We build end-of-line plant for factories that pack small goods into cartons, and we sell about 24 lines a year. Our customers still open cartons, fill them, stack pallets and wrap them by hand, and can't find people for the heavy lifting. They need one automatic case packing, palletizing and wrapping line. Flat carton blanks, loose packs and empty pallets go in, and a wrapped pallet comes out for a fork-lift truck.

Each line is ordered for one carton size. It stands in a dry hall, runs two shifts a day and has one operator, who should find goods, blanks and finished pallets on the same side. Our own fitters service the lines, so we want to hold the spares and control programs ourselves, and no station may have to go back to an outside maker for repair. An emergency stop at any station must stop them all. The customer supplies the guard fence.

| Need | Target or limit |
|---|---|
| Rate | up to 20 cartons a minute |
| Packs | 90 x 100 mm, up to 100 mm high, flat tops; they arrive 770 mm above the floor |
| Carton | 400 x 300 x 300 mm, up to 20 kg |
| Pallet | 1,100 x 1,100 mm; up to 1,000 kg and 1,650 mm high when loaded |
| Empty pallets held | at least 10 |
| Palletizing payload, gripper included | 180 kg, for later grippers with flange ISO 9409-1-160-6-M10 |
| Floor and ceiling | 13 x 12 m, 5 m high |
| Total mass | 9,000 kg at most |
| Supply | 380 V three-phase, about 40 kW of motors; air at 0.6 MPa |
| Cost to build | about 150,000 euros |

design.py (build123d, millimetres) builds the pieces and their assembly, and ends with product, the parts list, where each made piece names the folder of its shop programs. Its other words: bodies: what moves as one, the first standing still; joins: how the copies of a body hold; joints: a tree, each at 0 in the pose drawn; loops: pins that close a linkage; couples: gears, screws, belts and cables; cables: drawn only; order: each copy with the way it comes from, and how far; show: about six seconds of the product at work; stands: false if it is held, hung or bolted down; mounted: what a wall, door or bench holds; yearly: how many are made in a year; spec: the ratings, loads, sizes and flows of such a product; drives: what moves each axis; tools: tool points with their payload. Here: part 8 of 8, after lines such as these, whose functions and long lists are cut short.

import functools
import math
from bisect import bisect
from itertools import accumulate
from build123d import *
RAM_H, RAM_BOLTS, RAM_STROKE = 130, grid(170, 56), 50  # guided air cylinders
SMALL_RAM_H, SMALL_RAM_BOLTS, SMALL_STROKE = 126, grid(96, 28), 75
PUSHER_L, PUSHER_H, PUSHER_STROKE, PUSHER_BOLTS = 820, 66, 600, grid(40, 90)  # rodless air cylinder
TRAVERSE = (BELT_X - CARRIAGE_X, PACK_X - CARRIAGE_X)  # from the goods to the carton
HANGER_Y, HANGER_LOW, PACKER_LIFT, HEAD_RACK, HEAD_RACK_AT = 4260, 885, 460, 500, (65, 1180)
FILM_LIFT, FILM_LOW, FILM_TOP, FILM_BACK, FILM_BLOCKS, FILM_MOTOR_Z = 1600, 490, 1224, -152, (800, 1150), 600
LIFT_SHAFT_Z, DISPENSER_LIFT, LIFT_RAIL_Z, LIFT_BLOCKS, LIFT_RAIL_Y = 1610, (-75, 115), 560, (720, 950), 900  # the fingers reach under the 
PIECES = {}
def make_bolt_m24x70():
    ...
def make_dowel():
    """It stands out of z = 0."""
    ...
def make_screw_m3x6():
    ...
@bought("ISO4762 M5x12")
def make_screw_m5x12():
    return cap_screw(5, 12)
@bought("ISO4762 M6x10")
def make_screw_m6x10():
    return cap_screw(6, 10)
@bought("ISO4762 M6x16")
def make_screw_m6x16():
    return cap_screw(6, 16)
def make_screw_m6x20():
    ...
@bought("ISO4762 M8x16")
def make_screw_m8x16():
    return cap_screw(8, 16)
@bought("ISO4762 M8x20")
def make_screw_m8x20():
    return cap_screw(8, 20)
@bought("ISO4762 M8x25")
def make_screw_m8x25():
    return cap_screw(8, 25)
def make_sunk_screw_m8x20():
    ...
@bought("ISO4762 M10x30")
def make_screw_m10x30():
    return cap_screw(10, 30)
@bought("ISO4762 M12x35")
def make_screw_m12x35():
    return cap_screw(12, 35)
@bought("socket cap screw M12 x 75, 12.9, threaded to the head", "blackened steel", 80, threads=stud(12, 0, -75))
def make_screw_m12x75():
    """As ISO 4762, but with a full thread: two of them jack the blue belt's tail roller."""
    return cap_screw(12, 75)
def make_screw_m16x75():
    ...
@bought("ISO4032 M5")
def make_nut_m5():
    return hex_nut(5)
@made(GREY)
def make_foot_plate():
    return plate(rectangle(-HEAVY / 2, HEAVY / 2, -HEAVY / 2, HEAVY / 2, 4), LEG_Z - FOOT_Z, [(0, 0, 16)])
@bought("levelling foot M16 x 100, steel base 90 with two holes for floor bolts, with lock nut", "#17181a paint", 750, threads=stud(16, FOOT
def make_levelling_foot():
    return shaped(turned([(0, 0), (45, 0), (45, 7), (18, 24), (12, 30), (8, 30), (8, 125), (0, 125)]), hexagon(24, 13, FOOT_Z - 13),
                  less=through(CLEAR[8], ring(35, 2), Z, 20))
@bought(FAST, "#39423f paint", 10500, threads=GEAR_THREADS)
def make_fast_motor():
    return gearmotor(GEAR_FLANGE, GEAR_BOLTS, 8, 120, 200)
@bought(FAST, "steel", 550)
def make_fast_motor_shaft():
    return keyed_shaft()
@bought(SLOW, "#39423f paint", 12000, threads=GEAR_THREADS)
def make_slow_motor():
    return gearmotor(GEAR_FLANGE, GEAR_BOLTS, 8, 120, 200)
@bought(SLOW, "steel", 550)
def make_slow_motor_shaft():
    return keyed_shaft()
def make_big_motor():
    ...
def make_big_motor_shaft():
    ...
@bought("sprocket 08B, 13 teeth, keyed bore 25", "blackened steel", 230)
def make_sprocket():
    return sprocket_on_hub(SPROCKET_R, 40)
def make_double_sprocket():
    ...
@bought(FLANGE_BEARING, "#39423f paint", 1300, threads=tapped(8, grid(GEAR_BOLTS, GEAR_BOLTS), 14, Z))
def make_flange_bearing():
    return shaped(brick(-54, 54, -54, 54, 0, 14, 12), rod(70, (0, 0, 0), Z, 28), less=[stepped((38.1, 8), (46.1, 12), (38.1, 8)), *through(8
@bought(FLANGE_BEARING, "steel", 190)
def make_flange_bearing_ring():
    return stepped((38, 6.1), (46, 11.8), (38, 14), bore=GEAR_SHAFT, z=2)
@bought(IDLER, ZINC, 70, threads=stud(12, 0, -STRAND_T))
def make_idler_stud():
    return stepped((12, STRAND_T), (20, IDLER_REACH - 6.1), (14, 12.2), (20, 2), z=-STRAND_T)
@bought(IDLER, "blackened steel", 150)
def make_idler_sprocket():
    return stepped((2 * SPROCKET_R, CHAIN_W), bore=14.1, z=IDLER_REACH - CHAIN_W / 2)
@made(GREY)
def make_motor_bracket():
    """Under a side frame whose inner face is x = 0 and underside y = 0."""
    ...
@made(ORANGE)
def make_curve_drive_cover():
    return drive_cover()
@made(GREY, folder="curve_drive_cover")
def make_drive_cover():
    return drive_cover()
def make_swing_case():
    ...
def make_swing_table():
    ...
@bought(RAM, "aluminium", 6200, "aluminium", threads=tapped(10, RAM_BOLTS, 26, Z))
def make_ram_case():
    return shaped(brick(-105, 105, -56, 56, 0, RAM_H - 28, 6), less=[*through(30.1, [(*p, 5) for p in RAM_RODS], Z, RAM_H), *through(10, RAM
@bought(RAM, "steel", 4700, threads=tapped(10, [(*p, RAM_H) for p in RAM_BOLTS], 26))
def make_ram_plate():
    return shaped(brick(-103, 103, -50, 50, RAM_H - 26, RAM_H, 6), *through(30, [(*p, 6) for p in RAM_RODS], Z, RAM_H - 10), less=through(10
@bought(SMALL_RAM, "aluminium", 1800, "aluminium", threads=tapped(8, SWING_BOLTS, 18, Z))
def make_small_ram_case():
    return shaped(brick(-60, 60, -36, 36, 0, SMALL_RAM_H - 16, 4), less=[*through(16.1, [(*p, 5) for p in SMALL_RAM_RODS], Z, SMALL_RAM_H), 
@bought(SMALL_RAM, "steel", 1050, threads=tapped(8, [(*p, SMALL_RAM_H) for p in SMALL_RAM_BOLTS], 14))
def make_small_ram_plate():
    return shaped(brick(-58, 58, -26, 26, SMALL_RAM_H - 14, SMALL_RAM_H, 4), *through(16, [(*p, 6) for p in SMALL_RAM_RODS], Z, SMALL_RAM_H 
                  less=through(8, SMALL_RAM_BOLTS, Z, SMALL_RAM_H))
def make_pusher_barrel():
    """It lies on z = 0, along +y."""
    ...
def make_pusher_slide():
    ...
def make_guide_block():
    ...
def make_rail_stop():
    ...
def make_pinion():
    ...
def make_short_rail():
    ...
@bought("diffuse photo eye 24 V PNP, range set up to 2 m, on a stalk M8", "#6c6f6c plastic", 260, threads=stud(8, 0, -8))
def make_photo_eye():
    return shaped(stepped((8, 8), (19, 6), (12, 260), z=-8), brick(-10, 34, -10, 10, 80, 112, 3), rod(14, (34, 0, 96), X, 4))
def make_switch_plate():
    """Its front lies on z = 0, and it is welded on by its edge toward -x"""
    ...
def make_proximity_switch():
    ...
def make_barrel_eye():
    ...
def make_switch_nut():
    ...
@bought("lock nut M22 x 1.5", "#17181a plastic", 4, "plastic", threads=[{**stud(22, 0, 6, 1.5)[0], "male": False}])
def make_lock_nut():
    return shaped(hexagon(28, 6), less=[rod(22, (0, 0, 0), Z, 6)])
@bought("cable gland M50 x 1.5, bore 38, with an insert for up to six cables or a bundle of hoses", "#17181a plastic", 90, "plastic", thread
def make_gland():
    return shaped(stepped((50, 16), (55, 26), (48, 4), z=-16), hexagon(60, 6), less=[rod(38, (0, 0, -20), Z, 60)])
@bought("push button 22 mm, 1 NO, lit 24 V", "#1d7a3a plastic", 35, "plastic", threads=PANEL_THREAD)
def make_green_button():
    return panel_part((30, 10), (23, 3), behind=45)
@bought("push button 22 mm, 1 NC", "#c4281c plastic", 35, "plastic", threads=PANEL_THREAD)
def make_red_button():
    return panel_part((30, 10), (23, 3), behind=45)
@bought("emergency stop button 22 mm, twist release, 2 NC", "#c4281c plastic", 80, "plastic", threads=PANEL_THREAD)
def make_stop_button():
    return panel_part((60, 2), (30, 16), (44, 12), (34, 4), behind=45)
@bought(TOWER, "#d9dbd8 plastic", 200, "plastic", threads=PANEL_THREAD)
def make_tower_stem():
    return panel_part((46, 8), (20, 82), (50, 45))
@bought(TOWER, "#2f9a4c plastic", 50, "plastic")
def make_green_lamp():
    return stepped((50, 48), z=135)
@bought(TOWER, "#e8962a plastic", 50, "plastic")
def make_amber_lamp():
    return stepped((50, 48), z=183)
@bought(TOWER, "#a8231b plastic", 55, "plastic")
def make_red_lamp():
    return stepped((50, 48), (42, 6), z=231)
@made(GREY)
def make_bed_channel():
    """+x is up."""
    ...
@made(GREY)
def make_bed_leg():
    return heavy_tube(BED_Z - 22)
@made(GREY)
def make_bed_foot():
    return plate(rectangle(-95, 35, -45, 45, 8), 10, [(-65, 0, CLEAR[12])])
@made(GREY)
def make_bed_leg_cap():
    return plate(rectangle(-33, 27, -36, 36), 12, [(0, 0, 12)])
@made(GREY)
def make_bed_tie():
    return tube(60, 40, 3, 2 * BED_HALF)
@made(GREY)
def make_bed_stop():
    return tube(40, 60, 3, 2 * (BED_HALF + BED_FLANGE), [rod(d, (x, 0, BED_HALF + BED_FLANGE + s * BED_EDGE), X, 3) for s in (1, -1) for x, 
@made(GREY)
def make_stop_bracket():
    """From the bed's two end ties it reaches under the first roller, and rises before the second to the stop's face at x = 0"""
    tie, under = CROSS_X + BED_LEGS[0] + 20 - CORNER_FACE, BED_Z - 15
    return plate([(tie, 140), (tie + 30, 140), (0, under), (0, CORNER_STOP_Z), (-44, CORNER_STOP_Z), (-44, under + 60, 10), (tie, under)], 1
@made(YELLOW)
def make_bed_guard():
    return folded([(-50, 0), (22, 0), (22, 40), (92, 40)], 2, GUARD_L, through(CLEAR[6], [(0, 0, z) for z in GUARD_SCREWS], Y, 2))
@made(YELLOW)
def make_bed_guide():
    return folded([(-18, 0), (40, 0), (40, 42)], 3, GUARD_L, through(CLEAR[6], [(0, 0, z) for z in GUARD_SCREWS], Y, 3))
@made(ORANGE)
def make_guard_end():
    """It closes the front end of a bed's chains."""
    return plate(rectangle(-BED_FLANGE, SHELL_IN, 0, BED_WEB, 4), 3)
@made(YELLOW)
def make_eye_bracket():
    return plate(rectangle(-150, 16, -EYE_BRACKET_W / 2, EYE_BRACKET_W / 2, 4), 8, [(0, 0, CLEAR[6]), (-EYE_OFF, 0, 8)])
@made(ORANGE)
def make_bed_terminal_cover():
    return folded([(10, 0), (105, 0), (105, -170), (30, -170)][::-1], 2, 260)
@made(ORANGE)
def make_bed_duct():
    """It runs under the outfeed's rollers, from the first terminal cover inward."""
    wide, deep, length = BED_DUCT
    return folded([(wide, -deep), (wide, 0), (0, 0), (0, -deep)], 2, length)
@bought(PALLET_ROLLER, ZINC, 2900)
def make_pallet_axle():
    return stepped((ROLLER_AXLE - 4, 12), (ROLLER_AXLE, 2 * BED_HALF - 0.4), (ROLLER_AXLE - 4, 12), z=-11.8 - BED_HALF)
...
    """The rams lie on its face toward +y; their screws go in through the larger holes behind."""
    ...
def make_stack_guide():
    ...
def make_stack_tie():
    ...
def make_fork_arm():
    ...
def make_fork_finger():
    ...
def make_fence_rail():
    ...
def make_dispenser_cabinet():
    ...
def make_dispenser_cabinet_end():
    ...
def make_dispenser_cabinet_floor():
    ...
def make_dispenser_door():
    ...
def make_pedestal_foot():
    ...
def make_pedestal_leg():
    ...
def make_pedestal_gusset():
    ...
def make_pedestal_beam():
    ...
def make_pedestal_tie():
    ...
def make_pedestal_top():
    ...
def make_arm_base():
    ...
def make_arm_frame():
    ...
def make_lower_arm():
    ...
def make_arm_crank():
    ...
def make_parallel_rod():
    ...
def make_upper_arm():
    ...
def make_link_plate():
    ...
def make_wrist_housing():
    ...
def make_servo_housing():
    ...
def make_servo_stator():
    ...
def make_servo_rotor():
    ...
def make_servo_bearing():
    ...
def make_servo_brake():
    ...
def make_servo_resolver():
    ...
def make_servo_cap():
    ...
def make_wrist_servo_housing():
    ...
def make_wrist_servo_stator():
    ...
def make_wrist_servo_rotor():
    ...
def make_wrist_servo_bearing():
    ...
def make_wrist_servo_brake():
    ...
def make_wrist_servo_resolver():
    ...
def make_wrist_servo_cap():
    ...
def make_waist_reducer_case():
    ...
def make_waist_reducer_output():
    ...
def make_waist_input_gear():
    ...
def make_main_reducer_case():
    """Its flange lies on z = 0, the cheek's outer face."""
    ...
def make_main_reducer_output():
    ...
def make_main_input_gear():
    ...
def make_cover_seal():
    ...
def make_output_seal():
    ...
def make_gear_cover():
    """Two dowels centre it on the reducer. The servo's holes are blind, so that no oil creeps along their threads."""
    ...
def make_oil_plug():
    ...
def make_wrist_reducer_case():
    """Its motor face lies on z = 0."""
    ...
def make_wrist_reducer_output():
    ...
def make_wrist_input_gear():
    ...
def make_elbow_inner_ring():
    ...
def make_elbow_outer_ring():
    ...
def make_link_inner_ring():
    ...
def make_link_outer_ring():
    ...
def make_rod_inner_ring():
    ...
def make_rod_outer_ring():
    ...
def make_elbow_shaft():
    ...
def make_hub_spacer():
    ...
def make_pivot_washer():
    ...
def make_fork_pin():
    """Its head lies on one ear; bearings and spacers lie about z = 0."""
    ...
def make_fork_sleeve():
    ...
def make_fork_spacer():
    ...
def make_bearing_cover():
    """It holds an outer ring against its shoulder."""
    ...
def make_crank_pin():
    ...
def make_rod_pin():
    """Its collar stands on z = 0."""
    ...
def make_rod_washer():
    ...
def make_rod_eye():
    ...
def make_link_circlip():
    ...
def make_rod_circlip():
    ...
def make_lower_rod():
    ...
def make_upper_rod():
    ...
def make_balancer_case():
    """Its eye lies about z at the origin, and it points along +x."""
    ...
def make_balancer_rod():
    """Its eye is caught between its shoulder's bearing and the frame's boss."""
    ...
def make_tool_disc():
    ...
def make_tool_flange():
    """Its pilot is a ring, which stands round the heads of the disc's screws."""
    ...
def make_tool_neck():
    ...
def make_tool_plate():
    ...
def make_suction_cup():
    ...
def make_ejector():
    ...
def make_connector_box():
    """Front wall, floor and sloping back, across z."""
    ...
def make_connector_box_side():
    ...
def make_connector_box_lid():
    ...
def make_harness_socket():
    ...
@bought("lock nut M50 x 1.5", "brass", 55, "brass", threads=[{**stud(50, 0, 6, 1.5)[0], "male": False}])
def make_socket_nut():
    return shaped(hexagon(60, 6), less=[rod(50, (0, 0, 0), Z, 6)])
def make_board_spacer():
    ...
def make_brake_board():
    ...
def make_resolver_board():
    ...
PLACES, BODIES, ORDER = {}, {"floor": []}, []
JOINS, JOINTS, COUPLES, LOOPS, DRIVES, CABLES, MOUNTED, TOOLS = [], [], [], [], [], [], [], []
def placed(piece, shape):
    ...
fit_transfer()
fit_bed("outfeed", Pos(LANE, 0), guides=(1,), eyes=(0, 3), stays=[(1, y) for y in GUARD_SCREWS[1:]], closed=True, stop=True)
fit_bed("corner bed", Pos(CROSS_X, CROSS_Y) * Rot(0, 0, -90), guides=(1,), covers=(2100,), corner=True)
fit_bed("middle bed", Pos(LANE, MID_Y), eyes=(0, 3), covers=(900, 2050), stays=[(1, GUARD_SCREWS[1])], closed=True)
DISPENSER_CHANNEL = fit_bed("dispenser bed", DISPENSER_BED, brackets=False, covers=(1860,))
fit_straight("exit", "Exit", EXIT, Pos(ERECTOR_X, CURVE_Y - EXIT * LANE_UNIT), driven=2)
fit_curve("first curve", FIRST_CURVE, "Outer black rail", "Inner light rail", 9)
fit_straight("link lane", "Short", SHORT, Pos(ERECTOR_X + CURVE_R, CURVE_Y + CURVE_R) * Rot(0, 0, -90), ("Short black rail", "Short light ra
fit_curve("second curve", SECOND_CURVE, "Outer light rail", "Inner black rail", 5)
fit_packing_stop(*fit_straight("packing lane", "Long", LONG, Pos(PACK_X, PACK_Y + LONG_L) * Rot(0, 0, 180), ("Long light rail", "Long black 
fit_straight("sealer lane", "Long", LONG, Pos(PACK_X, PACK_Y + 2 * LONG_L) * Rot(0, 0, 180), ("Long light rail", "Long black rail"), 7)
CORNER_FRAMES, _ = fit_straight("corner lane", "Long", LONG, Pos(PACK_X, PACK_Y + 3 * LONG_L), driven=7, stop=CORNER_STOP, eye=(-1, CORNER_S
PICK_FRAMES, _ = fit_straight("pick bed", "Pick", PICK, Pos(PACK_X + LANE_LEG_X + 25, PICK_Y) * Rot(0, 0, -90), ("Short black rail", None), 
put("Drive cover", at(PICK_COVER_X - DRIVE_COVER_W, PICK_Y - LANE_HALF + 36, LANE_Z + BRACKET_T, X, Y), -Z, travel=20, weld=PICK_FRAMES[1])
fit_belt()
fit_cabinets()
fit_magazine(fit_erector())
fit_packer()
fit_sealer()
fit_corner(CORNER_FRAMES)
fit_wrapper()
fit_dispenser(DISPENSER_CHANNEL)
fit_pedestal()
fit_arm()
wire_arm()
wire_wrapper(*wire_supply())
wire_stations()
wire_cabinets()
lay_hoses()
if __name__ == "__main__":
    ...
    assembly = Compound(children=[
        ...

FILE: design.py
        *placed("Erector floor", make_erector_floor()),  # Erector floor
        *placed("Castor", make_castor()),  # Castor
        *placed("Erector post", make_erector_post()),  # Erector post
        *placed("Erector rail post", make_erector_rail_post()),  # Erector rail post
        *placed("Erector side rail", make_erector_side_rail()),  # Erector side rail
        *placed("Pusher bed", make_pusher_bed()),  # Pusher bed
        *placed("Erector deck", make_erector_deck()),  # Erector deck
        *placed("Belt backing", make_belt_backing()),  # Belt backing
        *placed("Tape head", make_tape_head()),  # Tape head
        *placed("Sunk screw M8x20", make_sunk_screw_m8x20()),  # Sunk screw M8x20
        *placed("Side drum", make_side_drum()),  # Side drum
        *placed("Side idler axle", make_side_idler_axle()),  # Side idler axle
        *placed("Side idler", make_side_idler()),  # Side idler
        *placed("Erector belt", make_erector_belt()),  # Erector belt
        *placed("Erector belt cover", make_erector_belt_cover()),  # Erector belt cover
        *placed("Erector front panel", make_erector_front_panel()),  # Erector front panel
        *placed("Feed guard", make_feed_guard()),  # Feed guard
        *placed("Erector cabinet floor", make_erector_cabinet_floor()),  # Erector cabinet floor
        *placed("Erector cabinet", make_erector_cabinet()),  # Erector cabinet
        *placed("Erector cabinet roof", make_erector_cabinet_roof()),  # Erector cabinet roof
        *placed("Erector screw sill", make_erector_screw_sill()),  # Erector screw sill
        *placed("Erector panel", make_erector_panel()),  # Erector panel
        *placed("Erector panel back", make_erector_panel_back()),  # Erector panel back
        *placed("Screw M3x6", make_screw_m3x6()),  # Screw M3x6
        *placed("Guide riser", make_guide_riser()),  # Guide riser
        *placed("Short rail", make_short_rail()),  # Short rail
        *placed("Screw M6x20", make_screw_m6x20()),  # Screw M6x20
        *placed("Guide block", make_guide_block()),  # Guide block
        *placed("Pusher barrel", make_pusher_barrel()),  # Pusher barrel
        *placed("Pusher slide", make_pusher_slide()),  # Pusher slide
        *placed("Paddle", make_paddle()),  # Paddle
        *placed("Swing case", make_swing_case()),  # Swing case
        *placed("Swing table", make_swing_table()),  # Swing table
        *placed("End folder", make_end_folder()),  # End folder
        *placed("Flap folder", make_flap_folder()),  # Flap folder
        *placed("Suction hub", make_suction_hub()),  # Suction hub
        *placed("Suction mast", make_suction_mast()),  # Suction mast
        *placed("Suction plate", make_suction_plate()),  # Suction plate
        *placed("Suction cup", make_suction_cup()),  # Suction cup
        *placed("Ejector", make_ejector()),  # Ejector
        *placed("Press beam", make_press_beam()),  # Press beam
        *placed("Press plate", make_press_plate()),  # Press plate
        *placed("Lead nut", make_lead_nut()),  # Lead nut
        *placed("Lead screw", make_lead_screw()),  # Lead screw
        *placed("Lead screw bearing", make_lead_screw_bearing()),  # Lead screw bearing
        *placed("Packer air panel", make_packer_air_panel()),  # Packer air panel
        *placed("Valve island", make_valve_island()),  # Valve island
        *placed("Air filter", make_air_filter()),  # Air filter
        *placed("Erector door", make_erector_door()),  # Erector door
        *placed("Magazine sill", make_magazine_sill()),  # Magazine sill
        *placed("Magazine column", make_magazine_column()),  # Magazine column
        *placed("Magazine cap", make_magazine_cap()),  # Magazine cap
        *placed("Magazine rung", make_magazine_rung()),  # Magazine rung
        *placed("Dark beam", make_dark_beam()),  # Dark beam
        *placed("Feed rod", make_feed_rod()),  # Feed rod
        *placed("Feed plate", make_feed_plate()),  # Feed plate
        *placed("Feed belt", make_feed_belt()),  # Feed belt
        *placed("Blank guide", make_blank_guide()),  # Blank guide
        *placed("Blank follower", make_blank_follower()),  # Blank follower
        *placed("Follower shoe", make_follower_shoe()),  # Follower shoe
        *placed("Packer post", make_packer_post()),  # Packer post
        *placed("Packer low rail", make_packer_low_rail()),  # Packer low rail
        *placed("Packer end rail", make_packer_end_rail()),  # Packer end rail
        *placed("Packer mid post", make_packer_mid_post()),  # Packer mid post
        *placed("Packer door post", make_packer_door_post()),  # Packer door post
        *placed("Packer cabinet end", make_packer_cabinet_end()),  # Packer cabinet end
        *placed("Packer cabinet", make_packer_cabinet()),  # Packer cabinet
        *placed("Packer trim", make_packer_trim()),  # Packer trim
        *placed("Packer apron", make_packer_apron()),  # Packer apron
        *placed("Sealer bearer", make_sealer_bearer()),  # Sealer bearer
        *placed("Grouping table", make_grouping_table()),  # Grouping table
        *placed("Switch plate", make_switch_plate()),  # Switch plate
        *placed("Lane divider", make_lane_divider()),  # Lane divider
        *placed("Barrel eye", make_barrel_eye()),  # Barrel eye
        *placed("Switch nut", make_switch_nut()),  # Switch nut
        *placed("Packer top rail", make_packer_top_rail()),  # Packer top rail
        *placed("Packer beam", make_packer_beam()),  # Packer beam
        *placed("Long rail", make_long_rail()),  # Long rail
        *placed("Rail stop", make_rail_stop()),  # Rail stop
        *placed("Packer carriage", make_packer_carriage()),  # Packer carriage
        *placed("Traverse motor plate", make_traverse_motor_plate()),  # Traverse motor plate
        *placed("Packer hanger", make_packer_hanger()),  # Packer hanger
        *placed("Geared servo motor", make_geared_servo_motor()),  # Geared servo motor
        *placed("Geared servo motor shaft", make_geared_servo_motor_shaft()),  # Geared servo motor shaft
        *placed("Pinion", make_pinion()),  # Pinion
        *placed("Traverse rack", make_traverse_rack()),  # Traverse rack
        *placed("Head plate", make_head_plate()),  # Head plate
        *placed("Head shroud", make_head_shroud()),  # Head shroud
        *placed("Head slider", make_head_slider()),  # Head slider
        *placed("Head rack", make_head_rack()),  # Head rack
        *placed("Packer low door", make_packer_low_door()),  # Packer low door
        *placed("Packer screen door", make_packer_screen_door()),  # Packer screen door
        *placed("Touch screen", make_touch_screen()),  # Touch screen
        *placed("Sealer leg", make_sealer_leg()),  # Sealer leg
        *placed("Sealer deck", make_sealer_deck()),  # Sealer deck
        *placed("Sealer belt", make_sealer_belt()),  # Sealer belt
        *placed("Sealer belt cover", make_sealer_belt_cover()),  # Sealer belt cover
        *placed("Portal post", make_portal_post()),  # Portal post
        *placed("Crank arm", make_crank_arm()),  # Crank arm
        *placed("Portal beam", make_portal_beam()),  # Portal beam
        *placed("Sealer head", make_sealer_head()),  # Sealer head
        *placed("Plough", make_plough()),  # Plough
        *placed("Flap ski", make_flap_ski()),  # Flap ski
        *placed("Kicker", make_kicker()),  # Kicker
        *placed("Wrapper sill", make_wrapper_sill()),  # Wrapper sill
        *placed("Wrapper tie", make_wrapper_tie()),  # Wrapper tie
        *placed("Wrapper floor", make_wrapper_floor()),  # Wrapper floor
        *placed("Wrapper apron", make_wrapper_apron()),  # Wrapper apron
        *placed("Ring pedestal", make_ring_pedestal()),  # Ring pedestal
        *placed("Ring seat", make_ring_seat()),  # Ring seat
        *placed("Motor bridge", make_motor_bridge()),  # Motor bridge
        *placed("Turntable sprocket", make_turntable_sprocket()),  # Turntable sprocket
        *placed("Slewing inner ring", make_slewing_inner_ring()),  # Slewing inner ring
        *placed("Slewing outer ring", make_slewing_outer_ring()),  # Slewing outer ring
        *placed("Slip ring case", make_slip_ring_case()),  # Slip ring case
        *placed("Slip ring rotor", make_slip_ring_rotor()),  # Slip ring rotor
        *placed("Turntable chain", make_turntable_chain()),  # Turntable chain
        *placed("Proximity switch", make_proximity_switch()),  # Proximity switch
        *placed("Table half", make_table_half()),  # Table half
        *placed("Table frame", make_table_frame()),  # Table frame
        *placed("Table end frame", make_table_end_frame()),  # Table end frame
        *placed("Double sprocket", make_double_sprocket()),  # Double sprocket
        *placed("Table skirt", make_table_skirt()),  # Table skirt
        *placed("Deck axle", make_deck_axle()),  # Deck axle
        *placed("Deck roller", make_deck_roller()),  # Deck roller
        *placed("Deck drive chain", make_deck_drive_chain()),  # Deck drive chain
        *placed("Deck chain", make_deck_chain()),  # Deck chain
        *placed("End axle", make_end_axle()),  # End axle
        *placed("End roller", make_end_roller()),  # End roller
        *placed("Table guard", make_table_guard()),  # Table guard
        *placed("Jaw bracket", make_jaw_bracket()),  # Jaw bracket
        *placed("Film clamp", make_film_clamp()),  # Film clamp
        *placed("Clamp pad", make_clamp_pad()),  # Clamp pad
        *placed("Cutter arm", make_cutter_arm()),  # Cutter arm
        *placed("Film cutter", make_film_cutter()),  # Film cutter
        *placed("Mast end", make_mast_end()),  # Mast end
        *placed("Mast column", make_mast_column()),  # Mast column
        *placed("Mast rail", make_mast_rail()),  # Mast rail
        *placed("Mast rack", make_mast_rack()),  # Mast rack
        *placed("Film slider", make_film_slider()),  # Film slider
        *placed("Film tongue", make_film_tongue()),  # Film tongue
        *placed("Film back plate", make_film_back_plate()),  # Film back plate
        *placed("Film foot plate", make_film_foot_plate()),  # Film foot plate
        *placed("Film top plate", make_film_top_plate()),  # Film top plate
        *placed("Mast shell", make_mast_shell()),  # Mast shell
        *placed("Gear floor", make_gear_floor()),  # Gear floor
        *placed("Film gate bar", make_film_gate_bar()),  # Film gate bar
        *placed("Film axle", make_film_axle()),  # Film axle
        *placed("Slow film roller", make_slow_film_roller()),  # Slow film roller
        *placed("Fast film roller", make_fast_film_roller()),  # Fast film roller
        *placed("Dancer pivot", make_dancer_pivot()),  # Dancer pivot
        *placed("Dancer arm", make_dancer_arm()),  # Dancer arm
        *placed("Dancer roller", make_dancer_roller()),  # Dancer roller
        *placed("Film spindle", make_film_spindle()),  # Film spindle
        *placed("Film hood", make_film_hood()),  # Film hood
        *placed("Cutter post", make_cutter_post()),  # Cutter post
        *placed("Cutter gusset", make_cutter_gusset()),  # Cutter gusset
        *placed("Cutter bracket", make_cutter_bracket()),  # Cutter bracket
        *placed("Pedestal foot", make_pedestal_foot()),  # Pedestal foot
        *placed("Dispenser near post", make_dispenser_near_post()),  # Dispenser near post
        *placed("Post web", make_post_web()),  # Post web
        *placed("Dispenser far post", make_dispenser_far_post()),  # Dispenser far post
        *placed("Lift beam", make_lift_beam()),  # Lift beam
        *placed("Lift slide", make_lift_slide()),  # Lift slide
        *placed("Lift bar", make_lift_bar()),  # Lift bar
        *placed("Fork lug", make_fork_lug()),  # Fork lug
        *placed("Stack guide", make_stack_guide()),  # Stack guide
        *placed("Stack tie", make_stack_tie()),  # Stack tie
        *placed("Big motor", make_big_motor()),  # Big motor
        *placed("Big motor shaft", make_big_motor_shaft()),  # Big motor shaft
        *placed("Coupling", make_coupling()),  # Coupling
        *placed("Shaft collar", make_shaft_collar()),  # Shaft collar
        *placed("Cross shaft", make_cross_shaft()),  # Cross shaft
        *placed("Dispenser cap", make_dispenser_cap()),  # Dispenser cap
        *placed("Fork arm", make_fork_arm()),  # Fork arm
        *placed("Fork finger", make_fork_finger()),  # Fork finger
        *placed("Fence rail", make_fence_rail()),  # Fence rail
        *placed("Dispenser cabinet floor", make_dispenser_cabinet_floor()),  # Dispenser cabinet floor
        *placed("Dispenser cabinet", make_dispenser_cabinet()),  # Dispenser cabinet
        *placed("Dispenser cabinet end", make_dispenser_cabinet_end()),  # Dispenser cabinet end
        *placed("Dispenser door", make_dispenser_door()),  # Dispenser door
        *placed("Door lock", make_door_lock()),  # Door lock
        *placed("Pedestal leg", make_pedestal_leg()),  # Pedestal leg
        *placed("Pedestal gusset", make_pedestal_gusset()),  # Pedestal gusset
        *placed("Pedestal tie", make_pedestal_tie()),  # Pedestal tie
        *placed("Pedestal beam", make_pedestal_beam()),  # Pedestal beam
        *placed("Pedestal top", make_pedestal_top()),  # Pedestal top
        *placed("Arm base", make_arm_base()),  # Arm base
        *placed("Dowel", make_dowel()),  # Dowel
        *placed("Waist reducer case", make_waist_reducer_case()),  # Waist reducer case
        *placed("Waist reducer output", make_waist_reducer_output()),  # Waist reducer output
        *placed("Waist input gear", make_waist_input_gear()),  # Waist input gear
        *placed("Screw M16x75", make_screw_m16x75()),  # Screw M16x75
        *placed("Bolt M24x70", make_bolt_m24x70()),  # Bolt M24x70
        *placed("Connector box", make_connector_box()),  # Connector box
        *placed("Connector box side", make_connector_box_side()),  # Connector box side
        *placed("Harness socket", make_harness_socket()),  # Harness socket
        *placed("Board spacer", make_board_spacer()),  # Board spacer
        *placed("Resolver board", make_resolver_board()),  # Resolver board
        *placed("Brake board", make_brake_board()),  # Brake board
        *placed("Connector box lid", make_connector_box_lid()),  # Connector box lid
        *placed("Arm frame", make_arm_frame()),  # Arm frame
        *placed("Servo housing", make_servo_housing()),  # Servo housing
        *placed("Servo stator", make_servo_stator()),  # Servo stator
        *placed("Servo bearing", make_servo_bearing()),  # Servo bearing
        *placed("Servo brake", make_servo_brake()),  # Servo brake
        *placed("Servo resolver", make_servo_resolver()),  # Servo resolver
        *placed("Servo cap", make_servo_cap()),  # Servo cap
        *placed("Servo rotor", make_servo_rotor()),  # Servo rotor
        *placed("Lower arm", make_lower_arm()),  # Lower arm
        *placed("Arm crank", make_arm_crank()),  # Arm crank
        *placed("Output seal", make_output_seal()),  # Output seal
        *placed("Main reducer case", make_main_reducer_case()),  # Main reducer case
        *placed("Main reducer output", make_main_reducer_output()),  # Main reducer output
        *placed("Main input gear", make_main_input_gear()),  # Main input gear
        *placed("Cover seal", make_cover_seal()),  # Cover seal
        *placed("Gear cover", make_gear_cover()),  # Gear cover
        *placed("Oil plug", make_oil_plug()),  # Oil plug
        *placed("Upper arm", make_upper_arm()),  # Upper arm
        *placed("Elbow shaft", make_elbow_shaft()),  # Elbow shaft
        *placed("Hub spacer", make_hub_spacer()),  # Hub spacer
        *placed("Elbow outer ring", make_elbow_outer_ring()),  # Elbow outer ring
        *placed("Elbow inner ring", make_elbow_inner_ring()),  # Elbow inner ring
        *placed("Link plate", make_link_plate()),  # Link plate
        *placed("Bearing cover", make_bearing_cover()),  # Bearing cover
        *placed("Pivot washer", make_pivot_washer()),  # Pivot washer
        *placed("Parallel rod", make_parallel_rod()),  # Parallel rod
        *placed("Link outer ring", make_link_outer_ring()),  # Link outer ring
        *placed("Link inner ring", make_link_inner_ring()),  # Link inner ring
        *placed("Link circlip", make_link_circlip()),  # Link circlip
        *placed("Fork spacer", make_fork_spacer()),  # Fork spacer
        *placed("Wrist housing", make_wrist_housing()),  # Wrist housing
        *placed("Fork pin", make_fork_pin()),  # Fork pin
        *placed("Fork sleeve", make_fork_sleeve()),  # Fork sleeve
        *placed("Crank pin", make_crank_pin()),  # Crank pin
        *placed("Lower rod", make_lower_rod()),  # Lower rod
        *placed("Rod eye", make_rod_eye()),  # Rod eye
        *placed("Rod pin", make_rod_pin()),  # Rod pin
        *placed("Rod outer ring", make_rod_outer_ring()),  # Rod outer ring
        *placed("Rod inner ring", make_rod_inner_ring()),  # Rod inner ring
        *placed("Rod circlip", make_rod_circlip()),  # Rod circlip
        *placed("Rod washer", make_rod_washer()),  # Rod washer
        *placed("Upper rod", make_upper_rod()),  # Upper rod
        *placed("Balancer case", make_balancer_case()),  # Balancer case
        *placed("Balancer rod", make_balancer_rod()),  # Balancer rod
        *placed("Wrist reducer case", make_wrist_reducer_case()),  # Wrist reducer case
        *placed("Wrist reducer output", make_wrist_reducer_output()),  # Wrist reducer output
        *placed("Wrist input gear", make_wrist_input_gear()),  # Wrist input gear
        *placed("Wrist servo housing", make_wrist_servo_housing()),  # Wrist servo housing
        *placed("Wrist servo stator", make_wrist_servo_stator()),  # Wrist servo stator
        *placed("Wrist servo bearing", make_wrist_servo_bearing()),  # Wrist servo bearing
        *placed("Wrist servo brake", make_wrist_servo_brake()),  # Wrist servo brake
        *placed("Wrist servo resolver", make_wrist_servo_resolver()),  # Wrist servo resolver
        *placed("Wrist servo cap", make_wrist_servo_cap()),  # Wrist servo cap
        *placed("Wrist servo rotor", make_wrist_servo_rotor()),  # Wrist servo rotor
        *placed("Tool disc", make_tool_disc()),  # Tool disc
        *placed("Tool plate", make_tool_plate()),  # Tool plate
        *placed("Tool neck", make_tool_neck()),  # Tool neck
        *placed("Tool flange", make_tool_flange()),  # Tool flange
    ])

PICK_POSE, PLACE_POSE = {"waist": -18, "shoulder": 66, "crank": 9, "flange": 108}, {"waist": 23, "shoulder": 43, "crank": 45, "flange": 67}
SHOW = [
    {"move": {"rear flap": -90, "front flap": 90, "right flap": -90, "left flap": 90, "blank feed": 120, "blue belt": -500, "traverse": TRAVERSE[0], "sealer head": -127, "press plate": -35,
              "corner pusher": PUSHER_STROKE, "pick bed": 900, "dispenser lift": DISPENSER_LIFT[1], "film cutter": 90, "carton gate": SMALL_STROKE,
              "blank pull": -SMALL_STROKE, **PICK_POSE, "shoulder": 50, "crank": 2}, "seconds": 0.9},
    {"move": {"suction arm": -90, "packer lift": -80, "corner pusher": 0, "dispenser bed": -500, "corner bed": -500, "film carriage": 300, "turntable": -60, "corner lane": 900,
              "packing lane": -900, **PICK_POSE}, "seconds": 0.7},
    {"move": {"rear flap": 0, "front flap": 0, "packer lift": 0, "shoulder": 35, "crank": 0, "film carriage": 700, "turntable": -120, "kicker": -90, "corner lift": RAM_STROKE}, "seconds": 0.7},
    {"move": {"right flap": 0, "left flap": 0, "traverse": TRAVERSE[1], **PLACE_POSE, "shoulder": 25, "crank": 25, "film carriage": 1150, "turntable": -190, "kicker": 0, "stretch motor": 900,
              "right strand": 900, "left strand": -900, "sealer left belt": 600, "sealer right belt": -600, "sealer lane": -900, "dispenser lift": DISPENSER_LIFT[0]}, "seconds": 0.9},
    {"move": {"rear flap": -90, "front flap": 90, "packer lift": -PACKER_LIFT, **PLACE_POSE, "film carriage": FILM_LIFT, "turntable": -260, "near fork": RAM_STROKE, "far fork": RAM_STROKE,
              "corner lift": 0}, "seconds": 0.8},
    {"move": {"erector pusher": PUSHER_STROKE, "erector left belt": 600, "erector right belt": -600, "packer lift": 0, "shoulder": 10, "crank": 10, "film carriage": 800, "turntable": -360,
              "film cutter": 0, "exit": 900, "first curve": 700, "link lane": 900, "second curve": -700, "dispenser lift": 0}, "seconds": 0.9},
    {"move": {"erector pusher": 0, "waist": 0, "shoulder": 0, "crank": 0, "flange": 0, "traverse": 0, "carton gate": 0, "suction arm": 0, "film carriage": 0,
              "middle bed": -360, "table rollers": 360, "outfeed": -360}, "seconds": 1.1},
    {"move": {"blank pull": 0}, "seconds": 0.3},
]

product = {
    "name": "Case packing, palletizing and wrapping line",
    "yearly": 24,

    "pieces": PIECES,
    "bodies": BODIES,
    "joins": JOINS,  # the stations are welded up in the shop and coated before their parts go in; the order below mixes both
    "joints": JOINTS,
    "loops": LOOPS,
    "couples": COUPLES,
    "drives": DRIVES,  # the balancer takes 4,400 N m off the shoulder at full reach; a servo axis holds its rated torque at rest, and reaches its speed at a third of that
    "tools": TOOLS,  # the arm's rated load; its eight cups hold 1,100 N, enough for a carton of 35 kg
    # Supply: 380 V, three phases and earth, 80 A (52 kVA), to the lockable main switch in the line cabinet; 40 kW of motors are installed. Five breakers of 32 A feed
    #   that cabinet's own inverters (14 A), the controller (15 A over a cycle, 42 A for seconds), the dispenser (5 A), the packer (21 A) and the erector (8 A).
    # Earth: a core of each supply and motor cable, to the DIN rails and the motors' cases, and a strap across the hinges of each door.
    # 24 V rail: a 10 A supply in the line, controller, erector, packer and dispenser cabinets, through their looms, for PLC, safety relay, brakes, valves, ejectors,
    #, proximity and reed switches, the dancer's sensor, screen, buttons, lamps and the film cutter's wire.
    # Air: 6 bar, to the filter regulators and dump valves of three valve islands, which hang outside the cabinets, each on a lead from its PLC, and through a hose in the arm's harness to its ejector.
    # Arm: four servo drives (400 V, 20 A, peak 50 A) and their PLC; the motor harness carries power (13 A a motor, peak 33 A) and brakes, the signal harness
    #   resolvers and ejector. Both end in the connector box, where the brake board's transistors free the brakes (24 V, 2.4 A) and the resolver board reads the four resolvers.
    #   From there six torsion-rated lines pass the waist: three motor cables (4 x 2.5 square mm and a brake pair), the wrist motor's (4 x 1 and a brake pair), the signal cable and the hose.
    # Packer: two such servo drives in its upper cabinet, through the drag chain, which carries their resolvers' leads too; its PLC reads the three file eyes,
    #   the three lane eyes and the sealer's eye, which fires the kicker.
    # Gear motors (1.5 A each, the dispenser's 3.6 A), on inverters of 2.2 kW and 5.5 A, which their thermal switches trip; those that are named together share one:
    #   line cabinet: corner bed, both strands, middle bed, outfeed, turntable, table rollers (through the slip ring), film carriage, and stretch motor (to 70 Hz; both through the drag chain);
    #   erector: both side belts, exit and first curve, and the blank feed;
    #   packer: link lane and second curve, packing lane, blue belt, sealer lane and both sealer belts, corner lane, and the pick bed;
    #   dispenser: lift, and bed.
    #   Each has a cable of its own, six to a gland at most; those that go one way are drawn as one
    # Positions: the line's PLC reads the turntable's switch (home, and the film's cut; it creeps up to each), the pallet eye, the overhang eye,
    #   the carriage's two limit switches, its eye for the load's top, the dancer, and the beds' five eyes; the dispenser's PLC reads the three level switches and the stack eye.
    # Heat: an inverter loses 20 to 40 W at these loads; it leaves through each cabinet's walls and louvres, with the air inside 25 K over the room's at most.
    # Stop: all five stop buttons lie in series in both channels of the line's safety relay, through the link to each station, which carries the field bus too.
    #   That relay drops the stations' relays; each drops two contactors in series ahead of its drives, which closes the brakes, and dumps the air.
    # The guard fence round the line, with its door switches and light curtains, is the buyer's, and is wired into the same two channels
    "cables": CABLES,
    "order": ORDER,
    "stands": False,
    "mounted": MOUNTED,  # bolted to the floor through the holes in their feet; the floor bolts are left off
    "show": SHOW,
    "spec": {"grams": 8000000, "volts": 380, "watts": 40000},
}
